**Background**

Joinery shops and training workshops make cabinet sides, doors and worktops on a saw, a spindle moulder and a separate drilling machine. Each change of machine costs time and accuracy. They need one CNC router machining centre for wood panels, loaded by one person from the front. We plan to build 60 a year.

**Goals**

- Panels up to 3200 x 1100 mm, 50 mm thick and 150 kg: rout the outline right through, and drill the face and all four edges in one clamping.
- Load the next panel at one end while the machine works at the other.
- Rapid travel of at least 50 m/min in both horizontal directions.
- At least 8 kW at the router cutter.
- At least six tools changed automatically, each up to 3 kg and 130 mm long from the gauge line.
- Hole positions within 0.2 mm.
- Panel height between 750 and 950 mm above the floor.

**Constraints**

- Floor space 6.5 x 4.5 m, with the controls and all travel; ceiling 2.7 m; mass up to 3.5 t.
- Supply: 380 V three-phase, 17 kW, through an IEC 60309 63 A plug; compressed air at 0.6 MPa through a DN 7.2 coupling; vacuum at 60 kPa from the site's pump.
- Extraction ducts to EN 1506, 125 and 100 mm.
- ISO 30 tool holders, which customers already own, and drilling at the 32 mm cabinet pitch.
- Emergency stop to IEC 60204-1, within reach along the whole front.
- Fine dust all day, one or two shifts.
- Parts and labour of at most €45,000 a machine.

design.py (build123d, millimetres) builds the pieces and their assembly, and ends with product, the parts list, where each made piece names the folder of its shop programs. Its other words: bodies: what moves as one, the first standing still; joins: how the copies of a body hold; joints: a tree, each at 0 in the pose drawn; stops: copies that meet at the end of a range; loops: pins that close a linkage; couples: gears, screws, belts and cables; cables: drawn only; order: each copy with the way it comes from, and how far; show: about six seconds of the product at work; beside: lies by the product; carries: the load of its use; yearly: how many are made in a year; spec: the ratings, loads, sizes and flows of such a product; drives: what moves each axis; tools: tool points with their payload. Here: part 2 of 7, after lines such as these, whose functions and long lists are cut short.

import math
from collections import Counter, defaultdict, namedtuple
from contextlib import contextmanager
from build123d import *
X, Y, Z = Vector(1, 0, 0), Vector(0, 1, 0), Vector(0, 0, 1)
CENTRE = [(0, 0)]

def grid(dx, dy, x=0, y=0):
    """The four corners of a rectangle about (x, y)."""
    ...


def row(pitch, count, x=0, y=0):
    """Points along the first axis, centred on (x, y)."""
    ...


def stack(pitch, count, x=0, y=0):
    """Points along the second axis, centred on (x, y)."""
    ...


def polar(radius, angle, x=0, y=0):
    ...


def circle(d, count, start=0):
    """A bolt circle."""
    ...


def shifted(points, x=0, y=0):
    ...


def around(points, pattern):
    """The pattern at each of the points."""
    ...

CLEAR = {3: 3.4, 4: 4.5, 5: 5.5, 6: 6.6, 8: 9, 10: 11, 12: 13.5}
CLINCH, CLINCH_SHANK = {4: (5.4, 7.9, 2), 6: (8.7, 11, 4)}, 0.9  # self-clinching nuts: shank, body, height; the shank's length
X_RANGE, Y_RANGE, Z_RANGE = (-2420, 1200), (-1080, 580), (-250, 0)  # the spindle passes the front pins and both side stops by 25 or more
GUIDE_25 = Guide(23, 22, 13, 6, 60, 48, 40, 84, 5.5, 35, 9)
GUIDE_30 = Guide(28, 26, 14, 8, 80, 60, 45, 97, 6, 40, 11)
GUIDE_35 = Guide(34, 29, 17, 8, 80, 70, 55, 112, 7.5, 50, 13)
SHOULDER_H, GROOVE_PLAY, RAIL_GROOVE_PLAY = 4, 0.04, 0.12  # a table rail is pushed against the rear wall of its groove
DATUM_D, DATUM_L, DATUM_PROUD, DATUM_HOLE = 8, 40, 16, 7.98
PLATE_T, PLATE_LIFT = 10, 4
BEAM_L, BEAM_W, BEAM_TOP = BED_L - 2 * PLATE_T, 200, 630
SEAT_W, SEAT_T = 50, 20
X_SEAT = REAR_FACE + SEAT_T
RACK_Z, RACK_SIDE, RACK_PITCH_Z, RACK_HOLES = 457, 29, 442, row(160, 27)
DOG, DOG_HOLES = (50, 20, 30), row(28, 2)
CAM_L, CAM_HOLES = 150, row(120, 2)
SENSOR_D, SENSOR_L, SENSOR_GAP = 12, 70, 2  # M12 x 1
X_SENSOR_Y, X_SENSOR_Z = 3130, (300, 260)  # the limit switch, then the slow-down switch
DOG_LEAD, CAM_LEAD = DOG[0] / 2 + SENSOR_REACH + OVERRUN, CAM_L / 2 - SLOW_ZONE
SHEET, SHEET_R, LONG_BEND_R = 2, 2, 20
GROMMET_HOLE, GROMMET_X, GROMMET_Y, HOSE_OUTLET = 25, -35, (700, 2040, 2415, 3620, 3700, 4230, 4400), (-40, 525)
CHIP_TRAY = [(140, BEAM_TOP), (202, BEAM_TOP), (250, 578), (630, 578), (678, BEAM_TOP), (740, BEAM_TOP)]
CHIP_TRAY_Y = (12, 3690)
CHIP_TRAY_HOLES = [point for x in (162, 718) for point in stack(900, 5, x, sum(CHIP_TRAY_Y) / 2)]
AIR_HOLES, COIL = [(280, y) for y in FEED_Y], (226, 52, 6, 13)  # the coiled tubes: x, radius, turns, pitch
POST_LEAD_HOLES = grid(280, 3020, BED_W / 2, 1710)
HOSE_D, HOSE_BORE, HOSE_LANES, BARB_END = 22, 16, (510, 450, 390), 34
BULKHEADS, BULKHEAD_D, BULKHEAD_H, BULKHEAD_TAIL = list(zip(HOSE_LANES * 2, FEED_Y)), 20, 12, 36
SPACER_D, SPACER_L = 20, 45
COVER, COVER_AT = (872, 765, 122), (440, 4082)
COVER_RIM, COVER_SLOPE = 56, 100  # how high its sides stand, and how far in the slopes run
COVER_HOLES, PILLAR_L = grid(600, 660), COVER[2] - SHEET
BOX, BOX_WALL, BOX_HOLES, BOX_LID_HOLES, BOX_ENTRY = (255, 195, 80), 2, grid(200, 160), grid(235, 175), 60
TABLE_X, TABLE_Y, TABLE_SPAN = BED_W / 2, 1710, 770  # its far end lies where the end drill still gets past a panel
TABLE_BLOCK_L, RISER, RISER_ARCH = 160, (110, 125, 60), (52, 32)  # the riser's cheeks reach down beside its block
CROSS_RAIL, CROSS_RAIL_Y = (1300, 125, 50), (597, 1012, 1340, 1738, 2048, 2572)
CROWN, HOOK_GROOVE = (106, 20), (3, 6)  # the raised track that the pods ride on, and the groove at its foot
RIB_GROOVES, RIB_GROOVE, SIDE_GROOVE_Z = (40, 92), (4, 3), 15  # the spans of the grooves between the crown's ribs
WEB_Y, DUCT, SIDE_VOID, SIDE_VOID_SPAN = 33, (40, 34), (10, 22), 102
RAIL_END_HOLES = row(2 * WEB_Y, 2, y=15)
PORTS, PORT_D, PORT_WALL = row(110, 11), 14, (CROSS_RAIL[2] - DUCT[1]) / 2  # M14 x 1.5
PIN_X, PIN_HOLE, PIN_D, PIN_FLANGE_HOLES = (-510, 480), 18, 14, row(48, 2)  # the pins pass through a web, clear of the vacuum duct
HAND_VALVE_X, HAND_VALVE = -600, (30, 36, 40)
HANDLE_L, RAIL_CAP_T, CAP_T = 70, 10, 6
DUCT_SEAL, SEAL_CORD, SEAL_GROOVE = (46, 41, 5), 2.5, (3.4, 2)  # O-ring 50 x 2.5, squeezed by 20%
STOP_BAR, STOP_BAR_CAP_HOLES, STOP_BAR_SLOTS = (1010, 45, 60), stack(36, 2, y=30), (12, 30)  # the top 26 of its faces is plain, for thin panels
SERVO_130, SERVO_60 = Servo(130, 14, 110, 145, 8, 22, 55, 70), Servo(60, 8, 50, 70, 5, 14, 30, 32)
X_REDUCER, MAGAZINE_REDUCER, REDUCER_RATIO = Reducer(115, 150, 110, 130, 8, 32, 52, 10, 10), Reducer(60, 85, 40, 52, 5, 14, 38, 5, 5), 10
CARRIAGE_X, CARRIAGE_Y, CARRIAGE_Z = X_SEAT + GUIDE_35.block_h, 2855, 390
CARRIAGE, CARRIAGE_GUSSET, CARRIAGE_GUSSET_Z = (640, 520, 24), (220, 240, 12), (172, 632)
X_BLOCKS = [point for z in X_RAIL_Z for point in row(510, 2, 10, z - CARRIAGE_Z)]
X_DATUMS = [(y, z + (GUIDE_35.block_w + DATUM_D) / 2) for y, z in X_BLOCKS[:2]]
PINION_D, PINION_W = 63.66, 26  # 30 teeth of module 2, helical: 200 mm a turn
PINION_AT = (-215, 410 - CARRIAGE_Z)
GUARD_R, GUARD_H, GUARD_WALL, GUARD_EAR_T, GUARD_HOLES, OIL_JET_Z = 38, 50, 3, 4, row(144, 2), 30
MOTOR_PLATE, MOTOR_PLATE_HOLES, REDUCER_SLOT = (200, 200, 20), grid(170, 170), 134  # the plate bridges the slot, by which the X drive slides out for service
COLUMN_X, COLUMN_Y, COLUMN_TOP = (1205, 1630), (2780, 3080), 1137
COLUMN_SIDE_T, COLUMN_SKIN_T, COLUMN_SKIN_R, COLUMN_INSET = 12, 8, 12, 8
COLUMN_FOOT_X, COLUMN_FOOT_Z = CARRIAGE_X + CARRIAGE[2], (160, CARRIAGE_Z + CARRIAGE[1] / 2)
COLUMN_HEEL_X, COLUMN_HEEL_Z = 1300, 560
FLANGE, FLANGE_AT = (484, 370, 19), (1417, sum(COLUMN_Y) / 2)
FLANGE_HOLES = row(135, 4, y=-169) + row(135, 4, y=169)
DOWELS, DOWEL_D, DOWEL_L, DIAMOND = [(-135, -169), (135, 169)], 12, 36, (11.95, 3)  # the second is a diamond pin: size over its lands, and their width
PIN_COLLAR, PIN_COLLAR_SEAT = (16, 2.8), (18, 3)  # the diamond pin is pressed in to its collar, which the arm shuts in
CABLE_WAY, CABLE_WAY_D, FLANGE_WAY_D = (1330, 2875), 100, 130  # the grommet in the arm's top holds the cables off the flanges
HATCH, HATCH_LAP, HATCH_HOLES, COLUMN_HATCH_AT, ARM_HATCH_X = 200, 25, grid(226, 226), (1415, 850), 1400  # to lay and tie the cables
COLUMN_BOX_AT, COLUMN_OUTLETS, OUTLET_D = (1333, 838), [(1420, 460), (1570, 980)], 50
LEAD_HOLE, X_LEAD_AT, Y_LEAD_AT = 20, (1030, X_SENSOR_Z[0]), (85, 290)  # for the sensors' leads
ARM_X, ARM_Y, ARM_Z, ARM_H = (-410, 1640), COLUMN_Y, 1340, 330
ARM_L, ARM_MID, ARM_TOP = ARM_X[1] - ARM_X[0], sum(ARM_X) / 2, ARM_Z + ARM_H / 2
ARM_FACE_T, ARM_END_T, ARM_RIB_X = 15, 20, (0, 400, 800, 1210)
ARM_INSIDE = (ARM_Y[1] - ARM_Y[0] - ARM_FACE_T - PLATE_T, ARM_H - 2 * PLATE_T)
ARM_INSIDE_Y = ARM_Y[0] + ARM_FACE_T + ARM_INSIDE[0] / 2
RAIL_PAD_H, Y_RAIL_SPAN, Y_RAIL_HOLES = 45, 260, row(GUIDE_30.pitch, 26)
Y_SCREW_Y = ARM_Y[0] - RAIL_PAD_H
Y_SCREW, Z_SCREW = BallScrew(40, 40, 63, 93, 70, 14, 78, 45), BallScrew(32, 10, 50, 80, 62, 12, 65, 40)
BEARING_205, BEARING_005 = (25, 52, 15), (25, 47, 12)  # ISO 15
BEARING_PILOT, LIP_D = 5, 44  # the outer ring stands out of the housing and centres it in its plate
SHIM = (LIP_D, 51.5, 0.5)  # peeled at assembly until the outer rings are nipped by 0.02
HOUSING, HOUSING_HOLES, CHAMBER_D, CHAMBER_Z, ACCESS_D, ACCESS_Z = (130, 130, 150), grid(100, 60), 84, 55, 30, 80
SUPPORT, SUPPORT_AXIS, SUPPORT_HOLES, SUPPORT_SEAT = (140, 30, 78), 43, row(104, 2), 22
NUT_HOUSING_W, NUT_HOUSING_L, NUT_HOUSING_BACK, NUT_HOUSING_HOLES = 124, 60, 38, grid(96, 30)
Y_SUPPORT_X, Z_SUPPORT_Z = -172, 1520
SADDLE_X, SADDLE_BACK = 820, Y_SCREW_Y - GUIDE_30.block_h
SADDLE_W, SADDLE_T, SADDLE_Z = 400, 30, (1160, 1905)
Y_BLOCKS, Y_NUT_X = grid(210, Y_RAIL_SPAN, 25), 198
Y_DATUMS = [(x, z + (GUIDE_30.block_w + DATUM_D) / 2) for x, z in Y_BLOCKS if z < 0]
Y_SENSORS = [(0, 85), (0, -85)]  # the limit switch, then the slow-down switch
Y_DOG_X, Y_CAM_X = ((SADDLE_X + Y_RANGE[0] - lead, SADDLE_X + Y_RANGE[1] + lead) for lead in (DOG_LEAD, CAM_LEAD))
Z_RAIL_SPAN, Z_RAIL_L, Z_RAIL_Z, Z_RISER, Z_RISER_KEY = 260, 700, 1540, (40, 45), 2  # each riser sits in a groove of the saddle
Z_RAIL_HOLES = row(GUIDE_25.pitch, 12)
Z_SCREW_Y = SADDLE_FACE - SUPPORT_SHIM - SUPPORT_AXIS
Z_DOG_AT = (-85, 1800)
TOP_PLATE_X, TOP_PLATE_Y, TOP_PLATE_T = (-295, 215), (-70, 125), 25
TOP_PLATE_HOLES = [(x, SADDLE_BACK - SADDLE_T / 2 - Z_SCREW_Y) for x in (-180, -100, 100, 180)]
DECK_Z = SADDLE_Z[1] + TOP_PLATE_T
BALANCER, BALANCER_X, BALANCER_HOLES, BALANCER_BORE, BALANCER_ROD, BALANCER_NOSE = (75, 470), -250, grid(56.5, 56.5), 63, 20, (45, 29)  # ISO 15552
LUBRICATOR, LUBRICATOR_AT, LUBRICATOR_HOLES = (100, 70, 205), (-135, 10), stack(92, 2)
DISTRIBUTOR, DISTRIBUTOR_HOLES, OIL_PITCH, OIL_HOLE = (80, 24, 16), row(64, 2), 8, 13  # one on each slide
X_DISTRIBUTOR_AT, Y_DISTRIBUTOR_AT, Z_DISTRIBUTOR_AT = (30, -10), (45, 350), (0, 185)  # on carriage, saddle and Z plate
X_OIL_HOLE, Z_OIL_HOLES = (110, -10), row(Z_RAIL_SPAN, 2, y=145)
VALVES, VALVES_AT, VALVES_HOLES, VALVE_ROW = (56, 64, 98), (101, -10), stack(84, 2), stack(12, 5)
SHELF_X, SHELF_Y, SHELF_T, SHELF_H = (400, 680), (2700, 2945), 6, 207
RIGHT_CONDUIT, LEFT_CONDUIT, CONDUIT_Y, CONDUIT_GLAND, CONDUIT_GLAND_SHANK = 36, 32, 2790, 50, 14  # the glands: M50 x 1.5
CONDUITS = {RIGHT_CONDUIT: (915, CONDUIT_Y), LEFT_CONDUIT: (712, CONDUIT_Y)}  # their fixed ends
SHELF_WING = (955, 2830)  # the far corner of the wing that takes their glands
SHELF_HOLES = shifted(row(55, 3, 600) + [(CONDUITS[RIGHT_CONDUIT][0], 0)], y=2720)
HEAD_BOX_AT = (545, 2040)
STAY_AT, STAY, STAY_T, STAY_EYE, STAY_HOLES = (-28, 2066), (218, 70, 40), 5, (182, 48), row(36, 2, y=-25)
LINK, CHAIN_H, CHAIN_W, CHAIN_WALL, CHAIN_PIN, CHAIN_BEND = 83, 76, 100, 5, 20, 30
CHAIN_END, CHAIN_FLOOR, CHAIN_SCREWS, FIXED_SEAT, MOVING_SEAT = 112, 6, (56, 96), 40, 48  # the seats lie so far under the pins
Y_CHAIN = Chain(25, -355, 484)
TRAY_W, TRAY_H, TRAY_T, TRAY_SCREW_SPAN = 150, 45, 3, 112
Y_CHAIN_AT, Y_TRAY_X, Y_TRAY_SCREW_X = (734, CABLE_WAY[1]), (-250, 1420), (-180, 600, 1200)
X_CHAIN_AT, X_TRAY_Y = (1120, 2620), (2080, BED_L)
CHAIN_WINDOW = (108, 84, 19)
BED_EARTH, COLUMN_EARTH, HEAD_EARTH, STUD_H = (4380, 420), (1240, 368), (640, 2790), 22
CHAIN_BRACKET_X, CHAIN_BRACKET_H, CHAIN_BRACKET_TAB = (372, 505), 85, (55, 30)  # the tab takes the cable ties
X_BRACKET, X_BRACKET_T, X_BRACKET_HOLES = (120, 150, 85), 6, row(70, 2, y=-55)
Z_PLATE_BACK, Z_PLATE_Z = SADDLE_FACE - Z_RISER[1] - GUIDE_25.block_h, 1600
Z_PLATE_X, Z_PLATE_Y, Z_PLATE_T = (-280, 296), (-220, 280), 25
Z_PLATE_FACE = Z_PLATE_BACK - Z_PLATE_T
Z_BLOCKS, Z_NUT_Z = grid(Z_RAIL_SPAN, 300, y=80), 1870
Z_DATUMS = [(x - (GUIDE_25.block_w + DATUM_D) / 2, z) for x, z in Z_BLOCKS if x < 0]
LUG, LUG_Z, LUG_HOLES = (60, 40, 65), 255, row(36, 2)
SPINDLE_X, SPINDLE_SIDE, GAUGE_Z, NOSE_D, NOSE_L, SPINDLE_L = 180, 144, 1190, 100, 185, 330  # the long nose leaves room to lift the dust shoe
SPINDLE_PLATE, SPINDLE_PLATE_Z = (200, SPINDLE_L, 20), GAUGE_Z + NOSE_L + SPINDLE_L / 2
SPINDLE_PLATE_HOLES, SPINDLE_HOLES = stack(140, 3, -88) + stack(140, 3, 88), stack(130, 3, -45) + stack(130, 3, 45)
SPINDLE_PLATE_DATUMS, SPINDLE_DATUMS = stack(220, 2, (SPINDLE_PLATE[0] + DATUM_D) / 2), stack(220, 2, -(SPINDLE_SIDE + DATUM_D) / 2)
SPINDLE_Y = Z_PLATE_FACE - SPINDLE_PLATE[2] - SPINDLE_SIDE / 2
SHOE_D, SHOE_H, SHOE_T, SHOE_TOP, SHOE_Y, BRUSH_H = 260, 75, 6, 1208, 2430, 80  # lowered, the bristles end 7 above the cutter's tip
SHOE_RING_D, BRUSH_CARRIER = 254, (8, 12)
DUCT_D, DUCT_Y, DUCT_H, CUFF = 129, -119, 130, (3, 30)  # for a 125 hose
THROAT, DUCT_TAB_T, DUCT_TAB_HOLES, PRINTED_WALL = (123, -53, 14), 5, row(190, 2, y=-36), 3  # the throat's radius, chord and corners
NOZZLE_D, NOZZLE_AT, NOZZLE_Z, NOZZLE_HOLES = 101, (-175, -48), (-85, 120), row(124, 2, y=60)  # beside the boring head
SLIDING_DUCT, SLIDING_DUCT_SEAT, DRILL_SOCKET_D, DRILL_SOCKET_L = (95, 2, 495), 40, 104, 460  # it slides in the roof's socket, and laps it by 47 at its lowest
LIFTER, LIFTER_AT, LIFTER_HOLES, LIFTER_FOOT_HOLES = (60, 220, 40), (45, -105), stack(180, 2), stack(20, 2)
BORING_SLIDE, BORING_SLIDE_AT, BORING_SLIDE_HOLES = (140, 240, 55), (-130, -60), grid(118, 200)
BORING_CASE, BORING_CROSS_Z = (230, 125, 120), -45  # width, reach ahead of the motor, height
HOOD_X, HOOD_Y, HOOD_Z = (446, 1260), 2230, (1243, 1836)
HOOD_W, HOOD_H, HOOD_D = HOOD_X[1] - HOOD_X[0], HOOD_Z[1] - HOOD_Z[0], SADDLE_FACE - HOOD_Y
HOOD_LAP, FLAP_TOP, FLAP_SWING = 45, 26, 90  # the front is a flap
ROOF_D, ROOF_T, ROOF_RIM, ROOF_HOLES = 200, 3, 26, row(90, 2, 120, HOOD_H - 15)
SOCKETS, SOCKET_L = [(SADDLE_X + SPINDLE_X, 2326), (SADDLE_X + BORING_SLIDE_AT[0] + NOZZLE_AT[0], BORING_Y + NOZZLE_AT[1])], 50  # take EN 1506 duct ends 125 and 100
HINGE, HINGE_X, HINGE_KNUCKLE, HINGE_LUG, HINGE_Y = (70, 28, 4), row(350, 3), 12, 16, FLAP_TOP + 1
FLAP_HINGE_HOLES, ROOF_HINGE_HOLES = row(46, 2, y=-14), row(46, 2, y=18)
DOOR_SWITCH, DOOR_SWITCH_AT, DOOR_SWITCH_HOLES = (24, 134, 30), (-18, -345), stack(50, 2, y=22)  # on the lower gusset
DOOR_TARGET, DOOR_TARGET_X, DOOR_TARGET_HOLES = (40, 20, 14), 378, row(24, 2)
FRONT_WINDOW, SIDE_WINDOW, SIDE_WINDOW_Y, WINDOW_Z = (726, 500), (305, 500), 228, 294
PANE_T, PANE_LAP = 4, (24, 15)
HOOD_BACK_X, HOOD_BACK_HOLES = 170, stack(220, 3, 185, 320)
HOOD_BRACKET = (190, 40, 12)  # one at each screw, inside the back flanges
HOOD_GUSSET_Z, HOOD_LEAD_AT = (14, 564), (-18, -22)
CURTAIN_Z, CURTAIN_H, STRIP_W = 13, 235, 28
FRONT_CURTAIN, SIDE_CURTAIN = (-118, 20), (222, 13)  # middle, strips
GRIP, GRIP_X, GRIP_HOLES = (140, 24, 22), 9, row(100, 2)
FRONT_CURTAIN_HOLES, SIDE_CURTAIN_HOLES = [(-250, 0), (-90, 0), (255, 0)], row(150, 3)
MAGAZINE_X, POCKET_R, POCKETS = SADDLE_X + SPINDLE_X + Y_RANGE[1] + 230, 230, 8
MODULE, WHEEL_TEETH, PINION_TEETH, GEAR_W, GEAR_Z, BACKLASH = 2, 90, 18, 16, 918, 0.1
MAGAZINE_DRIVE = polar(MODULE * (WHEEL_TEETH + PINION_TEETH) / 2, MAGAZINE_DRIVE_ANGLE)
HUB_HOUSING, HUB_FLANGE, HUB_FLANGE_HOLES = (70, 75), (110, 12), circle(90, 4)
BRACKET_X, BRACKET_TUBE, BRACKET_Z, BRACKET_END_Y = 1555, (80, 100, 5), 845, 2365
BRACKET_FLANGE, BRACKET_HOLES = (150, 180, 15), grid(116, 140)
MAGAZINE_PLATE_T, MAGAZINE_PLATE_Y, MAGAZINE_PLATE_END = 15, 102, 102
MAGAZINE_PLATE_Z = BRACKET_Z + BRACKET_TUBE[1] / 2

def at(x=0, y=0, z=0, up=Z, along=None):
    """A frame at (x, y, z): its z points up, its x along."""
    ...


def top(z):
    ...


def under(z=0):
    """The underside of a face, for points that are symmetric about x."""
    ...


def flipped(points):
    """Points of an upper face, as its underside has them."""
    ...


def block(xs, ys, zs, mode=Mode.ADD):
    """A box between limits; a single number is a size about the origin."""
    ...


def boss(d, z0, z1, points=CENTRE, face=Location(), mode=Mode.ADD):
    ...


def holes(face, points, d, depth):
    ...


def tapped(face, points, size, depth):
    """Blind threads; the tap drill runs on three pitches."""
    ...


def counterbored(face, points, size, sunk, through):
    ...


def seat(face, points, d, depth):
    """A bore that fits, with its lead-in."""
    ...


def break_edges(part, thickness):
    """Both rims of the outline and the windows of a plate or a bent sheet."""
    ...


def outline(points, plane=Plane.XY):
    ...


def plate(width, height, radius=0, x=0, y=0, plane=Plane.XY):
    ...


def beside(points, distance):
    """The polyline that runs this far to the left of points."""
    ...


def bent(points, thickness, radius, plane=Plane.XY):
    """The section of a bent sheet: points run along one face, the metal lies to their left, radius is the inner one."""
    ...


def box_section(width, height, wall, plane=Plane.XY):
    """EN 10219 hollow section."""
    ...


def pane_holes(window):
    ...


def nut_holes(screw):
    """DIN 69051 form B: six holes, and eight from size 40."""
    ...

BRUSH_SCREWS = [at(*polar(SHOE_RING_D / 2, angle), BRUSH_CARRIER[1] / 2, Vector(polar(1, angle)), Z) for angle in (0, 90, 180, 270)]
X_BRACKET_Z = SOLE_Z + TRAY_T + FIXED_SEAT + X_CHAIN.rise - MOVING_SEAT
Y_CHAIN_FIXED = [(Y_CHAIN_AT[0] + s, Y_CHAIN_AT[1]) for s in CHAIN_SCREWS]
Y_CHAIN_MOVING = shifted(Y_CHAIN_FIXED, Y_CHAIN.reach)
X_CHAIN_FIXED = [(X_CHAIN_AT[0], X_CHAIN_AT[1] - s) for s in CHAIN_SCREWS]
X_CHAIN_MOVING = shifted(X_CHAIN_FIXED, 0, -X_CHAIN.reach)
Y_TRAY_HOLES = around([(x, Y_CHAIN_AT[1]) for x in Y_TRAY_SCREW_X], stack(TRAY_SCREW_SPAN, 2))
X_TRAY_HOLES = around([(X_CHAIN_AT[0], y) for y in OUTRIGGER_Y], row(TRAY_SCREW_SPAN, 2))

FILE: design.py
def make_chip_tray():
    face = Pos(0, -CHIP_TRAY_Y[0], BEAM_TOP + SHEET)
    with BuildPart() as part:
        extrude(bent(CHIP_TRAY, SHEET, LONG_BEND_R, Plane.XZ), CHIP_TRAY_Y[1] - CHIP_TRAY_Y[0], dir=Y)
        holes(face, CHIP_TRAY_HOLES, CLEAR[6] + 1, SHEET)
        holes(face, AIR_HOLES + POST_LEAD_HOLES, GROMMET_HOLE, 100)
        holes(face, BULKHEADS, BULKHEAD_D + 0.5, 100)
        break_edges(part, SHEET)
    return part.part


def cover_section():
    """From the rear rim over the top to the front rim; its rims stand 2 clear of the beams."""
    half, height = COVER[0] / 2, COVER[2]
    side = [(half, 2), (half, COVER_RIM), (half - COVER_SLOPE, height)]
    return side + [(-x, z) for x, z in side[::-1]]


def make_bed_cover():
    """z = 0 is the top of the beams."""
    with BuildPart() as part:
        extrude(bent(cover_section(), SHEET, LONG_BEND_R, Plane.XZ), COVER[1] / 2, both=True)
        holes(top(COVER[2]), COVER_HOLES, CLEAR[6] + 1, SHEET)
        break_edges(part, SHEET)
    return part.part


def make_cover_end():
    with BuildPart() as part:
        with BuildSketch() as sketch:
            add(outline(beside(cover_section(), SHEET)))
            fillet(sketch.vertices().filter_by(lambda v: v.Y > COVER_RIM / 2), LONG_BEND_R + 1)
        extrude(amount=SHEET, dir=Z)
    return part.part


def make_spacer():
    with BuildPart() as part:
        boss(SPACER_D, 0, SPACER_L)
        holes(top(SPACER_L), CENTRE, CLEAR[6], SPACER_L)
    return part.part


def channel(width, height, plane):
    return bent([(-width / 2, height), (-width / 2, 0), (width / 2, 0), (width / 2, height)], TRAY_T, TRAY_T, plane)


def make_x_chain_tray():
    floor = Pos(-X_CHAIN_AT[0], -X_TRAY_Y[0], TRAY_T)
    with BuildPart() as part:
        extrude(channel(TRAY_W, TRAY_H, Plane.XZ), X_TRAY_Y[1] - X_TRAY_Y[0], dir=Y)
        holes(floor, X_TRAY_HOLES, CLEAR[6] + 1, TRAY_T)
        holes(floor, X_CHAIN_FIXED, CLINCH[6][0], TRAY_T)
        break_edges(part, TRAY_T)
    return part.part


# ================================================================ Table


def cross_rail_section():
    (_, width, height), (crown, step), (hook_w, hook_h) = CROSS_RAIL, CROWN, HOOK_GROOVE
    with BuildSketch(Plane.YZ) as sketch:
        Rectangle(width, height - step, align=(Align.CENTER, Align.MIN))
        Rectangle(crown, height, align=(Align.CENTER, Align.MIN))
        with Locations((0, height / 2)):
            Rectangle(*DUCT, mode=Mode.SUBTRACT)
        with Locations(*row(SIDE_VOID_SPAN, 2, y=(height - step) / 2)):
            Rectangle(*SIDE_VOID, mode=Mode.SUBTRACT)
        with Locations(*row(crown, 2, y=height - step + hook_h / 2)):
            Rectangle(2 * hook_w, hook_h, mode=Mode.SUBTRACT)
        with Locations(*[spot for span in RIB_GROOVES for spot in row(span, 2, y=height)]):
            Rectangle(RIB_GROOVE[0], 2 * RIB_GROOVE[1], mode=Mode.SUBTRACT)
        with Locations(*row(width, 2, y=SIDE_GROOVE_Z)):
            Rectangle(*RIB_GROOVE, mode=Mode.SUBTRACT)
    return sketch.sketch


def make_cross_rail():
    length, _, height = CROSS_RAIL
    pins = [(x, -WEB_Y) for x in PIN_X]
    with BuildPart() as part:
        extrude(cross_rail_section(), length / 2, both=True)
        counterbored(top(height), grid(TABLE_SPAN, 2 * WEB_Y), 8, height - 20, height)
        holes(top(height), PORTS, PORT_D, PORT_WALL)
        holes(top(height), pins, PIN_HOLE, height)
        tapped(under(), around(flipped(pins), PIN_FLANGE_HOLES) + stack(2 * WEB_Y, 2, HAND_VALVE_X), 6, 12)
        holes(under(), [(x - TABLE_X, 0) for x in HOSE_LANES], 16, PORT_WALL)  # M16 x 1.5
        for way in (X, -X):
            tapped(at(way.X * length / 2, up=way, along=Z.cross(way)), RAIL_END_HOLES, 6, 16)
    return part.part


def make_rail_riser():
    """The carriage of a cross rail; z = 0 lies on the guide block."""
    with BuildPart() as part:
        block(RISER[0], RISER[1], (-RISER_ARCH[1], RISER[2]))
        block(RISER_ARCH[0], RISER[1], (-RISER_ARCH[1], 0), Mode.SUBTRACT)
        counterbored(top(RISER[2]), grid(GUIDE_25.holes, GUIDE_25.holes), 6, RISER[2] - 18, RISER[2])
        tapped(top(RISER[2]), stack(2 * WEB_Y, 2), 8, 18)
    return part.part


def close_duct():
    """The screw holes and the O-ring's groove of what closes the end of a cross rail."""
    holes(top(RAIL_CAP_T), RAIL_END_HOLES, CLEAR[6], RAIL_CAP_T)
    (width, height, radius), (gap, depth) = DUCT_SEAL, SEAL_GROOVE
    outer, inner = (plate(width + grow, height + grow, radius + grow / 2, y=CROSS_RAIL[2] / 2) for grow in (gap, -gap))
    extrude(outer - inner, depth, mode=Mode.SUBTRACT)


def make_rail_cap():
    with BuildPart() as part:
        extrude(plate(*CROSS_RAIL[1:], 3, y=CROSS_RAIL[2] / 2), RAIL_CAP_T)
        close_duct()
    return part.part


def make_rail_handle():
    """Closes the front end of a cross rail; z points to the operator."""
    _, width, height = CROSS_RAIL
    with BuildPart() as part:
        with BuildSketch(Plane.XZ.offset(-height)) as sketch:
            Rectangle(width, HANDLE_L, align=(Align.CENTER, Align.MIN))
            fillet(sketch.vertices().group_by(Axis.Y)[-1], 24)
            with Locations((0, HANDLE_L / 2 - 2)):
                RectangleRounded(width - 32, HANDLE_L - 34, 12, mode=Mode.SUBTRACT)
        extrude(amount=24)
        fillet([edge for face in part.faces().filter_by(Axis.Y) for edge in face.inner_wires()[0].edges()], 4)
        extrude(plate(width, height, y=height / 2), RAIL_CAP_T)
        close_duct()
    return part.part


def stop_bar_section():
    _, width, height = STOP_BAR
    with BuildSketch(Plane.YZ) as sketch:
        Rectangle(width, height, align=(Align.CENTER, Align.MIN))
        for z in STOP_BAR_SLOTS:  # for stop fingers
            with Locations(*row(width, 2, y=z)):
                Rectangle(10, 8, mode=Mode.SUBTRACT)
            with Locations(*row(width - 16, 2, y=z)):
                Rectangle(6, 14, mode=Mode.SUBTRACT)
    return sketch.sketch


def make_side_stop_bar():
    length, _, height = STOP_BAR
    with BuildPart() as part:
        extrude(stop_bar_section(), length / 2, both=True)
        counterbored(top(height), row(TABLE_SPAN, 2), 8, height - 20, height)
        tapped(at(-length / 2, up=-X, along=-Y), STOP_BAR_CAP_HOLES, 6, 16)
    return part.part


def make_stop_bar_cap():
    with BuildPart() as part:
        extrude(plate(*STOP_BAR[1:], 3, y=STOP_BAR[2] / 2), CAP_T)
        holes(top(CAP_T), STOP_BAR_CAP_HOLES, CLEAR[6], CAP_T)
    return part.part


# ================================================================ Column


def make_carriage_plate():
    thickness = CARRIAGE[2]
    with BuildPart() as part:
        with BuildSketch() as sketch:
            Rectangle(*CARRIAGE[:2])
            with Locations((PINION_AT[0] + REDUCER_SLOT / 2, PINION_AT[1])):
                Rectangle(CARRIAGE[0], REDUCER_SLOT, align=(Align.MAX, Align.CENTER), mode=Mode.SUBTRACT)
            fillet(sketch.vertices(), 15)
        extrude(amount=thickness)
        holes(top(thickness), shifted(MOTOR_PLATE_HOLES, *PINION_AT), CLEAR[12], thickness)  # wide, to set the mesh
        holes(top(thickness), around(X_BLOCKS, grid(GUIDE_35.holes, GUIDE_35.holes)), CLEAR[8], thickness)
        holes(top(thickness), [(X_SENSOR_Y - CARRIAGE_Y, z - CARRIAGE_Z) for z in X_SENSOR_Z], SENSOR_D, thickness)
        holes(top(thickness), X_DATUMS, DATUM_HOLE, thickness)
        holes(top(thickness), shifted(DISTRIBUTOR_HOLES, *X_DISTRIBUTOR_AT), 6, thickness)
        holes(top(thickness), [X_OIL_HOLE], OIL_HOLE, thickness)
        break_edges(part, thickness)
    return part.part


def make_carriage_gusset():
    """Ties the carriage to the column's near side, beside the outer blocks; about the corner between them."""
    reach, length, thickness = CARRIAGE_GUSSET
    with BuildPart() as part:
        extrude(outline([(0, -length), (20, -length), (reach, -20), (reach, 0), (15, 0), (0, -15)]), thickness, dir=Z)
        break_edges(part, thickness)
    return part.part


def make_motor_plate():
    """z = 0 is the face that lies on the carriage and takes the reducer."""
    thickness = MOTOR_PLATE[2]
    with BuildPart() as part:
        extrude(plate(*MOTOR_PLATE[:2], 10), thickness)
        seat(under(), CENTRE, X_REDUCER.pilot, thickness)
        counterbored(top(thickness), circle(X_REDUCER.bolts, 4, 45), 8, 9, thickness)
        holes(top(thickness), MOTOR_PLATE_HOLES, 10, thickness)
        holes(top(thickness), GUARD_HOLES, 5, thickness)
        break_edges(part, thickness)
    return part.part


def make_pinion_guard():
    """A cup round the X pinion, open toward the rack. z = GUARD_H lies on the motor plate."""
    outside, rack = GUARD_R + GUARD_WALL, PINION_D / 2 - MODULE - 3
    seat_y, seat_z = RACK_Z - SEAT_W / 2 - CARRIAGE_Z - PINION_AT[1] - 3, X_SEAT - CARRIAGE_X + MOTOR_PLATE[2] + GUARD_H + 3
    with BuildPart() as part:
        with BuildSketch():
            Circle(outside)
            Rectangle(2 * outside, outside, align=(Align.CENTER, Align.MIN))
        extrude(amount=GUARD_H)
        extrude(plate(2 * GUARD_HOLES[1][0] + 20, 24, 8, plane=Plane.XY.offset(GUARD_H - GUARD_EAR_T)), GUARD_EAR_T)
        holes(top(GUARD_H), CENTRE, 2 * GUARD_R, GUARD_H - GUARD_WALL)
        block(2 * GUARD_R, (0, outside), (GUARD_WALL, GUARD_H), Mode.SUBTRACT)
        block(2 * outside, (round(rack), outside), (0, GUARD_H), Mode.SUBTRACT)  # 3 clear of the rack's teeth
        block(2 * outside, (seat_y, outside), (0, seat_z), Mode.SUBTRACT)  # and of its seat
        holes(top(GUARD_H), GUARD_HOLES, CLEAR[5], GUARD_EAR_T)
        holes(at(outside, 0, OIL_JET_Z, X), CENTRE, 4.2, 2 * GUARD_WALL)  # takes the end of the oil line
        block(20, (-outside, GUARD_WALL - GUARD_R), (GUARD_WALL, GUARD_WALL + 8), Mode.SUBTRACT)  # lets oil and dust out
    return part.part


def column_foot(points):
    """Points in the column's side, from its lower front corner."""
    return shifted(points, -COLUMN_FOOT_X, -COLUMN_FOOT_Z[0])


COLUMN_BACK = column_foot([(COLUMN_FOOT_X, COLUMN_FOOT_Z[0]), (COLUMN_HEEL_X, COLUMN_FOOT_Z[0]), (COLUMN_X[1], COLUMN_HEEL_Z), (COLUMN_X[1], COLUMN_TOP)])
COLUMN_FRONT = column_foot([(COLUMN_X[0], COLUMN_TOP), (COLUMN_X[0], COLUMN_FOOT_Z[1]), (COLUMN_FOOT_X, COLUMN_FOOT_Z[1])])


def make_near_column_side():
    face = top(COLUMN_SIDE_T)
    with BuildPart() as part:
        extrude(outline(COLUMN_BACK + COLUMN_FRONT), COLUMN_SIDE_T, dir=Z)
        holes(face, column_foot([*COLUMN_OUTLETS, (COLUMN_BOX_AT[0] + BOX_ENTRY, COLUMN_BOX_AT[1])]), OUTLET_D, COLUMN_SIDE_T)
        holes(face, column_foot(shifted(BOX_HOLES, *COLUMN_BOX_AT)), 6, COLUMN_SIDE_T)
        holes(face, column_foot(shifted(BRACKET_HOLES, BRACKET_X, BRACKET_Z)), 10, COLUMN_SIDE_T)
        break_edges(part, COLUMN_SIDE_T)
    return part.part


def hatch(x, y, thickness):
    extrude(plate(HATCH, HATCH, 30, x, y), thickness, mode=Mode.SUBTRACT)
    holes(top(thickness), shifted(HATCH_HOLES, x, y), 6, thickness)


def make_hatch_cover():
    with BuildPart() as part:
        extrude(plate(HATCH + 2 * HATCH_LAP, HATCH + 2 * HATCH_LAP, 10), SHEET)
        holes(top(SHEET), HATCH_HOLES, CLEAR[6] + 1, SHEET)
        break_edges(part, SHEET)
    return part.part


def make_far_column_side():
    with BuildPart() as part:
        extrude(outline(COLUMN_BACK + COLUMN_FRONT), COLUMN_SIDE_T, dir=Z)
        extrude(plate(*CHAIN_WINDOW, *column_foot([(X_CHAIN_AT[0], X_BRACKET_Z + MOVING_SEAT)])[0]), COLUMN_SIDE_T, mode=Mode.SUBTRACT)
        hatch(*column_foot([COLUMN_HATCH_AT])[0], COLUMN_SIDE_T)
        holes(top(COLUMN_SIDE_T), column_foot([X_LEAD_AT]), LEAD_HOLE, COLUMN_SIDE_T)
        holes(top(COLUMN_SIDE_T), column_foot(shifted(X_BRACKET_HOLES, X_CHAIN_AT[0], X_BRACKET_Z)), 8, COLUMN_SIDE_T)
        holes(top(COLUMN_SIDE_T), column_foot([COLUMN_EARTH]), 6, COLUMN_SIDE_T)
        break_edges(part, COLUMN_SIDE_T)
    return part.part


def column_skin(edge):
    """A bent plate between the two sides, set in from their edge to leave room for the weld."""
    with BuildPart() as part:
        extrude(bent(beside(edge, COLUMN_INSET), COLUMN_SKIN_T, COLUMN_SKIN_R), COLUMN_Y[1] - COLUMN_Y[0] - 2 * COLUMN_SIDE_T, dir=Z)
    return part.part


def make_column_front():
    return column_skin(COLUMN_FRONT)


def make_column_back():
    return column_skin(COLUMN_BACK)


def arm_flange(bolt_hole, dowel_hole):
    thickness = FLANGE[2]
    with BuildPart() as part:
        extrude(plate(*FLANGE[:2], 12), thickness)
        holes(top(thickness), shifted([CABLE_WAY], -FLANGE_AT[0], -FLANGE_AT[1]), FLANGE_WAY_D, thickness)
        holes(top(thickness), FLANGE_HOLES, bolt_hole, thickness)
        holes(top(thickness), DOWELS, dowel_hole, thickness)
        break_edges(part, thickness)
    return part.part


def make_column_flange():
    with BuildPart() as part:
        add(arm_flange(CLEAR[12], DOWEL_D - 0.02))
        holes(top(FLANGE[2]), DOWELS[1:], *PIN_COLLAR_SEAT)
    return part.part


def make_arm_flange():
    return arm_flange(12, DOWEL_D + 0.02)


def make_x_chain_bracket():
    """z = 0 is the seat of the chain's end link, y = 0 the column's side."""
    width, reach, drop = X_BRACKET
    with BuildPart() as part:
        extrude(bent([(reach, 0), (0, 0), (0, -drop)], X_BRACKET_T, X_BRACKET_T, Plane.YZ), width / 2, both=True)
        holes(at(up=-Y), X_BRACKET_HOLES, CLEAR[8], X_BRACKET_T)
        holes(top(0), shifted(X_CHAIN_MOVING, -X_CHAIN_AT[0], -COLUMN_Y[1]), 6, X_BRACKET_T)
        break_edges(part, X_BRACKET_T)
    return part.part


# ================================================================ Arm


def make_arm_face():
    with BuildPart() as part:
        extrude(plate(ARM_L, ARM_H), ARM_FACE_T)
        holes(top(ARM_FACE_T), [(Y_SUPPORT_X - ARM_MID, x) for x, _ in SUPPORT_HOLES], 10, ARM_FACE_T)
        for xs, (_, z), pattern in zip((Y_DOG_X, Y_CAM_X), Y_SENSORS, (DOG_HOLES, CAM_HOLES)):
            holes(top(ARM_FACE_T), around([(x - ARM_MID, z) for x in xs], pattern), 6, ARM_FACE_T)
        break_edges(part, ARM_FACE_T)
    return part.part


def make_arm_back():
    with BuildPart() as part:
        extrude(plate(ARM_L, ARM_H), PLATE_T)
        hatch(ARM_HATCH_X - ARM_MID, 0, PLATE_T)
        break_edges(part, PLATE_T)
    return part.part


def arm_chord(way_d, threads):
    face = Pos(-ARM_MID, -ARM_INSIDE_Y, PLATE_T)
    with BuildPart() as part:
        extrude(plate(ARM_L, ARM_INSIDE[0]), PLATE_T)
        holes(face, [CABLE_WAY], way_d, PLATE_T)
        if threads:
            holes(face, threads, 6, PLATE_T)
    return part.part


def make_arm_top():
    return arm_chord(CABLE_WAY_D, Y_TRAY_HOLES + Y_CHAIN_FIXED)


def make_arm_bottom():
    return arm_chord(FLANGE_WAY_D, [])


def make_arm_rib():
    with BuildPart() as part:
        with BuildSketch() as sketch:
            Rectangle(*ARM_INSIDE)
            chamfer(sketch.vertices(), 15)  # clears the long seams
            Circle(70, mode=Mode.SUBTRACT)
        extrude(amount=PLATE_T)
    return part.part


def make_arm_nose():
    """About the axis of the Y screw; x points to the back of the arm."""
    depth, half, pad = ARM_Y[1] - Y_SCREW_Y, ARM_H / 2, (Y_RAIL_SPAN - SEAT_W) / 2
    with BuildPart() as part:
        extrude(outline([(0, -half), (depth, -half), (depth, half), (0, half), (0, pad), (RAIL_PAD_H, pad - 30), (RAIL_PAD_H, 30 - pad), (0, -pad)]), PLATE_T, dir=Z)
        break_edges(part, PLATE_T)
    return part.part


def bearing_plate_holes(thickness, pattern):
    """What a drive housing needs of the plate that it stands on."""
    holes(top(thickness), CENTRE, LIP_D, thickness)
    seat(top(thickness), CENTRE, BEARING_205[1], BEARING_PILOT)
    holes(top(thickness), pattern, CLEAR[8], thickness)

def make_arm_end():
    """About the axis of the Y screw; x points to the back of the arm."""
    depth, half, ear = ARM_Y[1] - Y_SCREW_Y, ARM_H / 2, HOUSING[0] / 2 + 2
    with BuildPart() as part:
        extrude(outline([(0, -half), (depth, -half), (depth, half), (0, half), (-ear, ear), (-ear, -ear)]), ARM_END_T, dir=Z)
        bearing_plate_holes(ARM_END_T, [(y, x) for x, y in HOUSING_HOLES])
        break_edges(part, ARM_END_T)
    return part.part


def make_rail_pad():
    with BuildPart() as part:
        block(ARM_L, SEAT_W, (0, RAIL_PAD_H))
        block(ARM_L, (-SEAT_W / 2, -GUIDE_30.w / 2), (RAIL_PAD_H, RAIL_PAD_H + SHOULDER_H))
        tapped(top(RAIL_PAD_H), Y_RAIL_HOLES, GUIDE_30.screw, 19)
    return part.part


def make_y_chain_tray():
    floor = Pos(-Y_TRAY_X[0], -Y_CHAIN_AT[1], TRAY_T)
    with BuildPart() as part:
        extrude(channel(TRAY_W, TRAY_H, Plane.YZ), Y_TRAY_X[1] - Y_TRAY_X[0], dir=X)
        holes(floor, Y_TRAY_HOLES + Y_CHAIN_FIXED, CLEAR[6] + 1, TRAY_T)
        holes(floor, [CABLE_WAY], CABLE_WAY_D, TRAY_T)
        break_edges(part, TRAY_T)
    return part.part


# ================================================================ Ball screw drives of Y and Z


def make_drive_housing():
    height = HOUSING[2]
    with BuildPart() as part:
        block(HOUSING[0], HOUSING[1], (0, height))
        holes(top(height), CENTRE, LIP_D, height)
        holes(top(height), CENTRE, CHAMBER_D, height - CHAMBER_Z)
        seat(top(height), CENTRE, SERVO_130.pilot, 6)
        seat(under(), CENTRE, BEARING_205[1], 2 * BEARING_205[2] - BEARING_PILOT + SHIM[2])
        tapped(top(height), circle(SERVO_130.bolts, 4, 45), 8, 19)
        tapped(under(), HOUSING_HOLES, 8, 19)
        tapped(at(-HOUSING[0] / 2, -STAY_AT[0], STAY_AT[1] - DECK_Z, -X, -Y), STAY_HOLES, 6, 14)
        holes(at(0, HOUSING[1] / 2, ACCESS_Z, Y), CENTRE, ACCESS_D, HOUSING[1] / 2)  # for the hex key of the coupling's lower clamp screw
    return part.part


def make_end_support():
    """The bearing goes in from +y and floats in its seat."""
    length, thickness, height = SUPPORT
    face = at(0, thickness / 2, SUPPORT_AXIS, Y)
    with BuildPart() as part:
        block(length, thickness, (0, height))
        holes(face, CENTRE, LIP_D, thickness)
        seat(face, CENTRE, BEARING_205[1], SUPPORT_SEAT)
        counterbored(top(height), SUPPORT_HOLES, 10, 25, height)
    return part.part


def nut_housing(screw):
    """z = 0 takes the nut's flange, +y is the face that is screwed to the slide."""
    with BuildPart() as part:
        block(NUT_HOUSING_W, (-NUT_HOUSING_BACK, screw.base), (-NUT_HOUSING_L, 0))
        seat(top(0), CENTRE, screw.nut + 0.2, NUT_HOUSING_L)
        tapped(top(0), nut_holes(screw), 8, 20)
        tapped(at(0, screw.base, -NUT_HOUSING_L / 2, Y), NUT_HOUSING_HOLES, 10, 20)
    return part.part


def make_y_nut_housing():
    return nut_housing(Y_SCREW)


def make_z_nut_housing():
    return nut_housing(Z_SCREW)


# ================================================================ Saddle

Y_NUT_HOLES = [(Y_NUT_X - NUT_HOUSING_L / 2 + y, x) for x, y in NUT_HOUSING_HOLES]
Y_BLOCK_SUNK, Y_NUT_SUNK = 10.5, 12.5  # the heads lie under the risers
Z_SENSORS = [(Z_DOG_AT[0], Z_DOG_AT[1] + z + side * DOG_LEAD - ARM_Z) for z, side in zip(Z_RANGE, (-1, 1))]


def make_saddle_plate():
    """About the axis of the Y screw; z = 0 lies on the Y blocks."""
    low, high = (z - ARM_Z for z in SADDLE_Z)
    face = top(SADDLE_T)
    with BuildPart() as part:
        block(SADDLE_W, (low, high), (0, SADDLE_T))
        with Locations(*[(x, (low + high) / 2, SADDLE_T) for x, _ in row(Z_RAIL_SPAN, 2)]):
            Box(Z_RISER[0] + GROOVE_PLAY, high - low, 2 * Z_RISER_KEY, mode=Mode.SUBTRACT)
        counterbored(face, around(Y_BLOCKS, grid(GUIDE_30.holes, GUIDE_30.holes)), 8, Y_BLOCK_SUNK, SADDLE_T)
        counterbored(face, Y_NUT_HOLES, 10, Y_NUT_SUNK, SADDLE_T)
        tapped(face * top(-Z_RISER_KEY), around(row(Z_RAIL_SPAN, 2, y=Z_RAIL_Z - ARM_Z), [(y, x) for x, y in Z_RAIL_HOLES]), 6, 15)
        tapped(face, [(side * x, HOOD_Z[0] - ARM_Z + z) for side in (-1, 1) for x, z in HOOD_BACK_HOLES], 6, 15)
        holes(face, shifted(SUPPORT_HOLES, 0, Z_SUPPORT_Z - ARM_Z), 10, SADDLE_T)
        holes(face, Y_SENSORS + Z_SENSORS, SENSOR_D, SADDLE_T)
        holes(face, [Y_LEAD_AT], LEAD_HOLE, SADDLE_T)
        holes(face, Y_DATUMS, DATUM_HOLE, SADDLE_T)
        tapped(under(), flipped(shifted(DISTRIBUTOR_HOLES, *Y_DISTRIBUTOR_AT)), 6, 12)
        tapped(at(0, high, SADDLE_T / 2, Y), [(x, 0) for x, _ in TOP_PLATE_HOLES], 10, 24)
    return part.part


def make_z_rail_riser():
    """z = 0 is level with the saddle's face."""
    width, height = Z_RISER
    with BuildPart() as part:
        block(Z_RAIL_L, width, (-Z_RISER_KEY, height))
        block(Z_RAIL_L, (-width / 2, -GUIDE_25.w / 2), (height, height + SHOULDER_H))
        holes(top(height), Z_RAIL_HOLES, CLEAR[6], height + Z_RISER_KEY)
    return part.part


def make_top_plate():
    """About the axis of the Z screw."""
    face = top(TOP_PLATE_T)
    with BuildPart() as part:
        extrude(plate(TOP_PLATE_X[1] - TOP_PLATE_X[0], TOP_PLATE_Y[1] - TOP_PLATE_Y[0], 0, sum(TOP_PLATE_X) / 2, sum(TOP_PLATE_Y) / 2), TOP_PLATE_T)
        bearing_plate_holes(TOP_PLATE_T, HOUSING_HOLES + shifted(BALANCER_HOLES, BALANCER_X))
        seat(face, [(BALANCER_X, 0)], BALANCER_NOSE[0] + 0.2, TOP_PLATE_T)
        counterbored(face, TOP_PLATE_HOLES, 10, 11, TOP_PLATE_T)
        tapped(face, shifted(LUBRICATOR_HOLES, *LUBRICATOR_AT) + shifted(VALVES_HOLES, *VALVES_AT), 6, 14)
        holes(face, shifted(SHELF_HOLES, -SADDLE_X, -Z_SCREW_Y), 8, TOP_PLATE_T)
    return part.part


def make_head_shelf():
    """Carries the terminal box, the moving end of the Y chain and the fixed ends of the conduits."""
    depth, floor = SHELF_Y[1] - SHELF_Y[0], Pos(-SHELF_X[0], -SHELF_Y[0], SHELF_T)
    with BuildPart() as part:
        extrude(bent([(0, 0), (depth, 0), (depth, SHELF_H)], SHELF_T, SHELF_T, Plane.YZ), SHELF_X[1] - SHELF_X[0], dir=X)
        block((0, SHELF_WING[0] - SHELF_X[0]), (0, SHELF_WING[1] - SHELF_Y[0]), (0, SHELF_T))
        holes(floor, CONDUITS.values(), CONDUIT_GLAND + 0.5, SHELF_T)
        holes(floor, SHELF_HOLES, CLEAR[8], SHELF_T)
        holes(floor, Y_CHAIN_MOVING + [HEAD_EARTH], 6, SHELF_T)
        holes(at(HEAD_BOX_AT[0] - SHELF_X[0], depth - SHELF_T, HEAD_BOX_AT[1] - DECK_Z, -Y), BOX_HOLES, 6, SHELF_T)
        break_edges(part, SHELF_T)
    return part.part


def make_y_chain_bracket():
    """Its floor is cut back, as the chain comes up to it at 60 degrees when the head is at the front."""
    length = CHAIN_BRACKET_X[1] - CHAIN_BRACKET_X[0]
    width, floor = CHAIN_W + 4 * TRAY_T + 2, Y_CHAIN_AT[0] + Y_CHAIN.reach + CHAIN_H / 2 + 4 - CHAIN_BRACKET_X[0]
    with BuildPart() as part:
        extrude(channel(width, CHAIN_BRACKET_H, Plane.YZ), length, dir=X)
        block((length - CHAIN_BRACKET_TAB[0], length), (-width / 2, TRAY_T - width / 2), (CHAIN_BRACKET_H, CHAIN_BRACKET_H + CHAIN_BRACKET_TAB[1]))
        block((0, floor), width, (0, 3 * TRAY_T), Mode.SUBTRACT)
        holes(top(TRAY_T), shifted(Y_CHAIN_MOVING, -CHAIN_BRACKET_X[0], -Y_CHAIN_AT[1]), CLEAR[6], TRAY_T)
        break_edges(part, TRAY_T)
    return part.part


def make_conduit_stay():
    """x = 0 lies on the side of the Z housing."""
    with BuildPart() as part:
        extrude(bent([(STAY[0], 0), (0, 0), (0, -STAY[2])], STAY_T, STAY_T, Plane.XZ), STAY[1] / 2, both=True)
        holes(top(0), [(STAY_EYE[0], 0)], STAY_EYE[1], STAY_T)
        holes(at(STAY_T, up=X), STAY_HOLES, CLEAR[6], STAY_T)
        break_edges(part, STAY_T)
    return part.part


def make_hood_front():
    """The flap, about the middle of its lower front edge."""
    half, free, front = HOOD_W / 2, SHEET + SHEET_R + 1, at(up=-Y)
    lower = shifted(FRONT_CURTAIN_HOLES, FRONT_CURTAIN[0], CURTAIN_Z) + shifted(GRIP_HOLES, GRIP_X, CURTAIN_Z) + shifted(DOOR_TARGET_HOLES, DOOR_TARGET_X, CURTAIN_Z)
    with BuildPart() as part:
        extrude(bent([(-half, HOOD_LAP), (-half, 0), (half, 0), (half, HOOD_LAP)], SHEET, SHEET_R), HOOD_H - free, dir=Z)
        extrude(bent([(FLAP_TOP, HOOD_H), (0, HOOD_H), (0, 0)], SHEET, SHEET_R, Plane.YZ), half - free, both=True)
        extrude(plate(*FRONT_WINDOW, 5, y=WINDOW_Z, plane=Plane.XZ), -SHEET, mode=Mode.SUBTRACT)
        holes(front, shifted(pane_holes(FRONT_WINDOW), 0, WINDOW_Z) + lower, CLEAR[4], SHEET)
        holes(Pos(0, HINGE_Y, HOOD_H), around(HINGE_X, FLAP_HINGE_HOLES), CLINCH[6][0], SHEET)
        break_edges(part, SHEET)
    return part.part


def make_hood_roof():
    """About the middle of the hood's top front edge."""
    half, free = HOOD_W / 2 - SHEET + ROOF_T, 2 * ROOF_T + 1
    with BuildPart() as part:
        sides = bent([(half, -ROOF_RIM), (half, 0), (-half, 0), (-half, -ROOF_RIM)], ROOF_T, ROOF_T, Plane.XZ.offset(free - ROOF_D))
        extrude(sides, ROOF_D - free - HOOD_LAP - 4, dir=-Y)
        extrude(bent([(ROOF_D, -ROOF_RIM), (ROOF_D, 0), (HINGE_Y + 1, 0)], ROOF_T, ROOF_T, Plane.YZ), half - free, both=True)
        for socket, d in zip(shifted(SOCKETS, -sum(HOOD_X) / 2, -HOOD_Y), (DUCT_D, DRILL_SOCKET_D)):
            holes(top(0), [socket], d - 2 * SHEET, ROOF_T)
        holes(Pos(0, HINGE_Y), around(HINGE_X, ROOF_HINGE_HOLES), CLINCH[6][0], ROOF_T)
        for x in (half, ROOF_T - half):
            holes(at(x, 0, -HOOD_H, X), ROOF_HOLES, CLEAR[5], ROOF_T)
        break_edges(part, ROOF_T)
    return part.part


def make_router_socket():
    return tube(DUCT_D, SHEET, SOCKET_L)


def make_drill_socket():
    return tube(DRILL_SOCKET_D, SHEET, DRILL_SOCKET_L)


def hood_side(side):
    """side -1 is toward the operator; x = 0 is the outer face, y = 0 the front of the hood."""
    outer = HOOD_X[side > 0] - side * SHEET
    back = SADDLE_X + side * HOOD_BACK_X - outer
    points = [(0, 4 * SHEET), (0, HOOD_D), (back, HOOD_D)][::side]
    wall = at(0 if side > 0 else SHEET, up=X)
    with BuildPart() as part:
        extrude(bent(points, SHEET, SHEET_R), HOOD_H - 3 * SHEET, dir=Z)
        extrude(plate(*SIDE_WINDOW, 5, SIDE_WINDOW_Y, WINDOW_Z, Plane.YZ), SHEET, both=True, mode=Mode.SUBTRACT)
        holes(wall, shifted(pane_holes(SIDE_WINDOW), SIDE_WINDOW_Y, WINDOW_Z), CLEAR[4], SHEET)
        holes(wall, ROOF_HOLES, CLINCH[4][0], SHEET)
        holes(at(SADDLE_X - outer, HOOD_D - SHEET, up=-Y), [(side * x, z) for x, z in HOOD_BACK_HOLES], CLEAR[6], SHEET)
        if side < 0:
            holes(wall, shifted(SIDE_CURTAIN_HOLES, SIDE_CURTAIN[0], CURTAIN_Z), CLEAR[4], SHEET)
        break_edges(part, SHEET)
    return part.part


def make_left_hood_side():
    return hood_side(-1)


def make_right_hood_side():
    return hood_side(1)


def make_hood_gusset():
    """Stiffens the right side against the saddle's moves; about its inner rear corner."""
    with BuildPart() as part:
        extrude(outline([(0, -370), (0, -6), (-6, 0), (-258, 0), (-258, -48), (-108, -72), (-108, -140), (-24, -370)]), SHEET, dir=Z)
        holes(top(SHEET), shifted(DOOR_SWITCH_HOLES, *DOOR_SWITCH_AT), CLEAR[4], SHEET)
        holes(top(SHEET), [HOOD_LEAD_AT], OIL_HOLE, SHEET)
        break_edges(part, SHEET)
    return part.part


def make_hood_bracket():
    """Carries a hood side out from the saddle; x = 0 is its inner end, z = 0 lies on the back flange."""
    length, width, thickness = HOOD_BRACKET
    with BuildPart() as part:
        block((0, length), width, (0, thickness))
        holes(top(thickness), [(HOOD_BACK_HOLES[0][0] - HOOD_BACK_X, 0)], CLEAR[6], thickness)
    return part.part


def pane(window):
    with BuildPart() as part:
        extrude(plate(window[0] + 2 * PANE_LAP[0], window[1] + 2 * PANE_LAP[1]), PANE_T)
        holes(top(PANE_T), pane_holes(window), CLEAR[5], PANE_T)  # wide, so that the pane can grow
    return part.part


def make_front_pane():
    return pane(FRONT_WINDOW)


def make_side_pane():
    return pane(SIDE_WINDOW)


# ================================================================ Z slide

Z_NUT_HOLES = shifted(NUT_HOUSING_HOLES, 0, Z_NUT_Z - NUT_HOUSING_L / 2 - Z_PLATE_Z)
SPINDLE_PLATE_AT = (SPINDLE_X, SPINDLE_PLATE_Z - Z_PLATE_Z)
SHOE_EAR = (LIFTER_AT[0] - SPINDLE_X, Z_PLATE_FACE - LIFTER[2] / 2 - SHOE_Y)


def make_z_plate():
    """About the axis of the Z screw; z = 0 lies on the Z blocks."""
    face = top(Z_PLATE_T)
    with BuildPart() as part:
        block(Z_PLATE_X, Z_PLATE_Y, (0, Z_PLATE_T))
        counterbored(face, around(Z_BLOCKS, grid(GUIDE_25.holes, GUIDE_25.holes)), 6, 7, Z_PLATE_T)
        counterbored(face, Z_NUT_HOLES, 10, 11, Z_PLATE_T)
        holes(face, shifted(LUG_HOLES, BALANCER_X, LUG_Z), CLEAR[8], Z_PLATE_T)
        holes(face, shifted(SPINDLE_PLATE_HOLES, *SPINDLE_PLATE_AT) + shifted(BORING_SLIDE_HOLES, *BORING_SLIDE_AT), 8, Z_PLATE_T)
        holes(face, shifted(LIFTER_HOLES, *LIFTER_AT) + [(Z_DOG_AT[0], Z_DOG_AT[1] - Z_PLATE_Z + x) for x, _ in DOG_HOLES], 6, Z_PLATE_T)
        holes(face, shifted(DISTRIBUTOR_HOLES, *Z_DISTRIBUTOR_AT), 6, Z_PLATE_T)
        holes(face, Z_OIL_HOLES, OIL_HOLE, Z_PLATE_T)
        holes(face, Z_DATUMS + shifted(SPINDLE_PLATE_DATUMS, *SPINDLE_PLATE_AT), DATUM_HOLE, Z_PLATE_T)
    return part.part


def make_rod_lug():
    """z = 0 lies on the back of the Z plate."""
    with BuildPart() as part:
        block(LUG[0], LUG[1], (0, LUG[2]))
        tapped(under(), LUG_HOLES, 8, 18)
        holes(at(0, LUG[1] / 2, Z_SCREW_Y - Z_PLATE_BACK, Y), CENTRE, 16, LUG[1])  # M16 x 1.5
    return part.part


def make_spindle_plate():
    thickness = SPINDLE_PLATE[2]
    with BuildPart() as part:
        extrude(plate(*SPINDLE_PLATE[:2]), thickness)
        holes(top(thickness), SPINDLE_PLATE_HOLES, CLEAR[8], thickness)
        counterbored(under(), SPINDLE_HOLES, 8, 9, thickness)
        holes(top(thickness), SPINDLE_DATUMS, DATUM_HOLE, thickness)
    return part.part


def throat(grow=0, z=0):
    """The part of the dust shoe that lies ahead of the spindle's body."""
    radius, chord, corner = THROAT
    with BuildSketch(Plane.XY.offset(z)) as sketch:
        Circle(radius + grow)
        with Locations((0, chord + grow)):
            Rectangle(3 * radius, 2 * radius, align=(Align.CENTER, Align.MIN), mode=Mode.SUBTRACT)
        fillet(sketch.vertices().group_by(Axis.Y)[-1], corner + grow)
    return sketch.sketch


def make_dust_shoe_lid():
    with BuildPart() as part:
        with BuildSketch():
            Circle(SHOE_D / 2)
            with Locations((SHOE_EAR[0] + 30, SHOE_EAR[1] - 22)):
                RectangleRounded(LIFTER[0] + 60, LIFTER[2] + 40, 8)
        extrude(amount=SHOE_T)
        holes(top(SHOE_T), [(0, SPINDLE_Y - SHOE_Y)], NOSE_D + 4, SHOE_T)
        extrude(throat(), SHOE_T, mode=Mode.SUBTRACT)
        holes(top(SHOE_T), DUCT_TAB_HOLES, 6, SHOE_T)
        holes(top(SHOE_T), shifted(LIFTER_FOOT_HOLES, *SHOE_EAR), CLEAR[6], SHOE_T)
        break_edges(part, SHOE_T)
    return part.part


def tube(d, wall, length):
    with BuildPart() as part:
        boss(d, 0, length)
        holes(top(length), CENTRE, d - 2 * wall, length)
    return part.part


def make_dust_shoe_ring():
    with BuildPart() as part:
        add(tube(SHOE_RING_D, SHEET, SHOE_H))
        for face in BRUSH_SCREWS:
            holes(face, CENTRE, CLEAR[4], 2 * SHEET)
    return part.part


def neck(d, z):
    """A circle in four arcs, which answer to the four edges of the throat."""
    corners = [polar(d / 2, angle, 0, DUCT_Y) for angle in (0, 40, 140, 180)]
    with BuildSketch(Plane.XY.offset(z)) as sketch:
        with BuildLine():
            for a, b, middle in zip(corners, corners[1:] + corners[:1], (20, 90, 160, 270)):
                ThreePointArc(a, polar(d / 2, middle, 0, DUCT_Y), b)
        make_face()
    return sketch.sketch


def make_duct_spigot():
    """Leads from the lid's throat to the hose; z = 0 lies on the lid."""
    collar = DUCT_H - CUFF[1]
    with BuildPart() as part:
        for x, y in DUCT_TAB_HOLES:
            extrude(plate(24, 30, 6, x, y - 3), DUCT_TAB_T)
        for grow, mode in ((PRINTED_WALL, Mode.ADD), (0, Mode.SUBTRACT)):
            d = DUCT_D - 2 * (PRINTED_WALL - grow)
            extrude(throat(grow), DUCT_TAB_T, mode=mode)
            loft([throat(grow, DUCT_TAB_T), neck(d, collar)], mode=mode)
            extrude(neck(d, collar), CUFF[1], dir=Z, mode=mode)
        holes(top(DUCT_TAB_T), DUCT_TAB_HOLES, CLEAR[6], DUCT_TAB_T)
    return part.part


NOZZLE_PAD_X = -BORING_CASE[0] / 2 - NOZZLE_AT[0]


def make_drill_nozzle():
    """Open toward the bits; z = 0 is level with the underside of the boring head, and the pad lies on its side."""
    (low, high), (y, z), r = NOZZLE_Z, NOZZLE_HOLES[1], NOZZLE_D / 2
    with BuildPart() as part:
        boss(NOZZLE_D, low, high)
        block((NOZZLE_PAD_X - 6, NOZZLE_PAD_X), 2 * y + 24, (z - 20, z + 20))
        block((0, NOZZLE_PAD_X), 50, (z - 20, z + 20))
        holes(top(high), CENTRE, SLIDING_DUCT[0] - 2, high - low)
        holes(top(high), CENTRE, SLIDING_DUCT[0] + 0.2, SLIDING_DUCT_SEAT)
        extrude(outline([(-r / 2, low), (r, low), (r, 0)], Plane.XZ), r, both=True, mode=Mode.SUBTRACT)
        holes(at(NOZZLE_PAD_X, up=X), NOZZLE_HOLES, CLEAR[6], 6)
    return part.part


def make_sliding_duct():
    return tube(*SLIDING_DUCT)


# ================================================================ Magazine

HUB_BOTTOM = MAGAZINE_PLATE_Z + MAGAZINE_PLATE_T - HUB_HOUSING[1]


def make_bracket_flange():
    with BuildPart() as part:
        extrude(plate(*BRACKET_FLANGE[:2], 8), BRACKET_FLANGE[2])
        holes(top(BRACKET_FLANGE[2]), BRACKET_HOLES, CLEAR[10], BRACKET_FLANGE[2])
        break_edges(part, BRACKET_FLANGE[2])
    return part.part


def make_bracket_tube():
    with BuildPart() as part:
        extrude(box_section(*BRACKET_TUBE), COLUMN_Y[0] - BRACKET_FLANGE[2] - BRACKET_END_Y)
    return part.part


def make_bracket_cheek():
    """Closes the tube and stiffens the magazine plate."""
    half_w, half_h, reach = BRACKET_TUBE[0] / 2, BRACKET_TUBE[1] / 2, MAGAZINE_X - BRACKET_X + 40
    with BuildPart() as part:
        extrude(outline([(-half_w, -half_h), (half_w, -half_h), (reach, half_h - 45), (reach, half_h), (-half_w, half_h)]), PLATE_T, dir=Z)
        break_edges(part, PLATE_T)
    return part.part


def reducer_holes():
    return shifted(circle(MAGAZINE_REDUCER.bolts, 4, 45), *MAGAZINE_DRIVE)
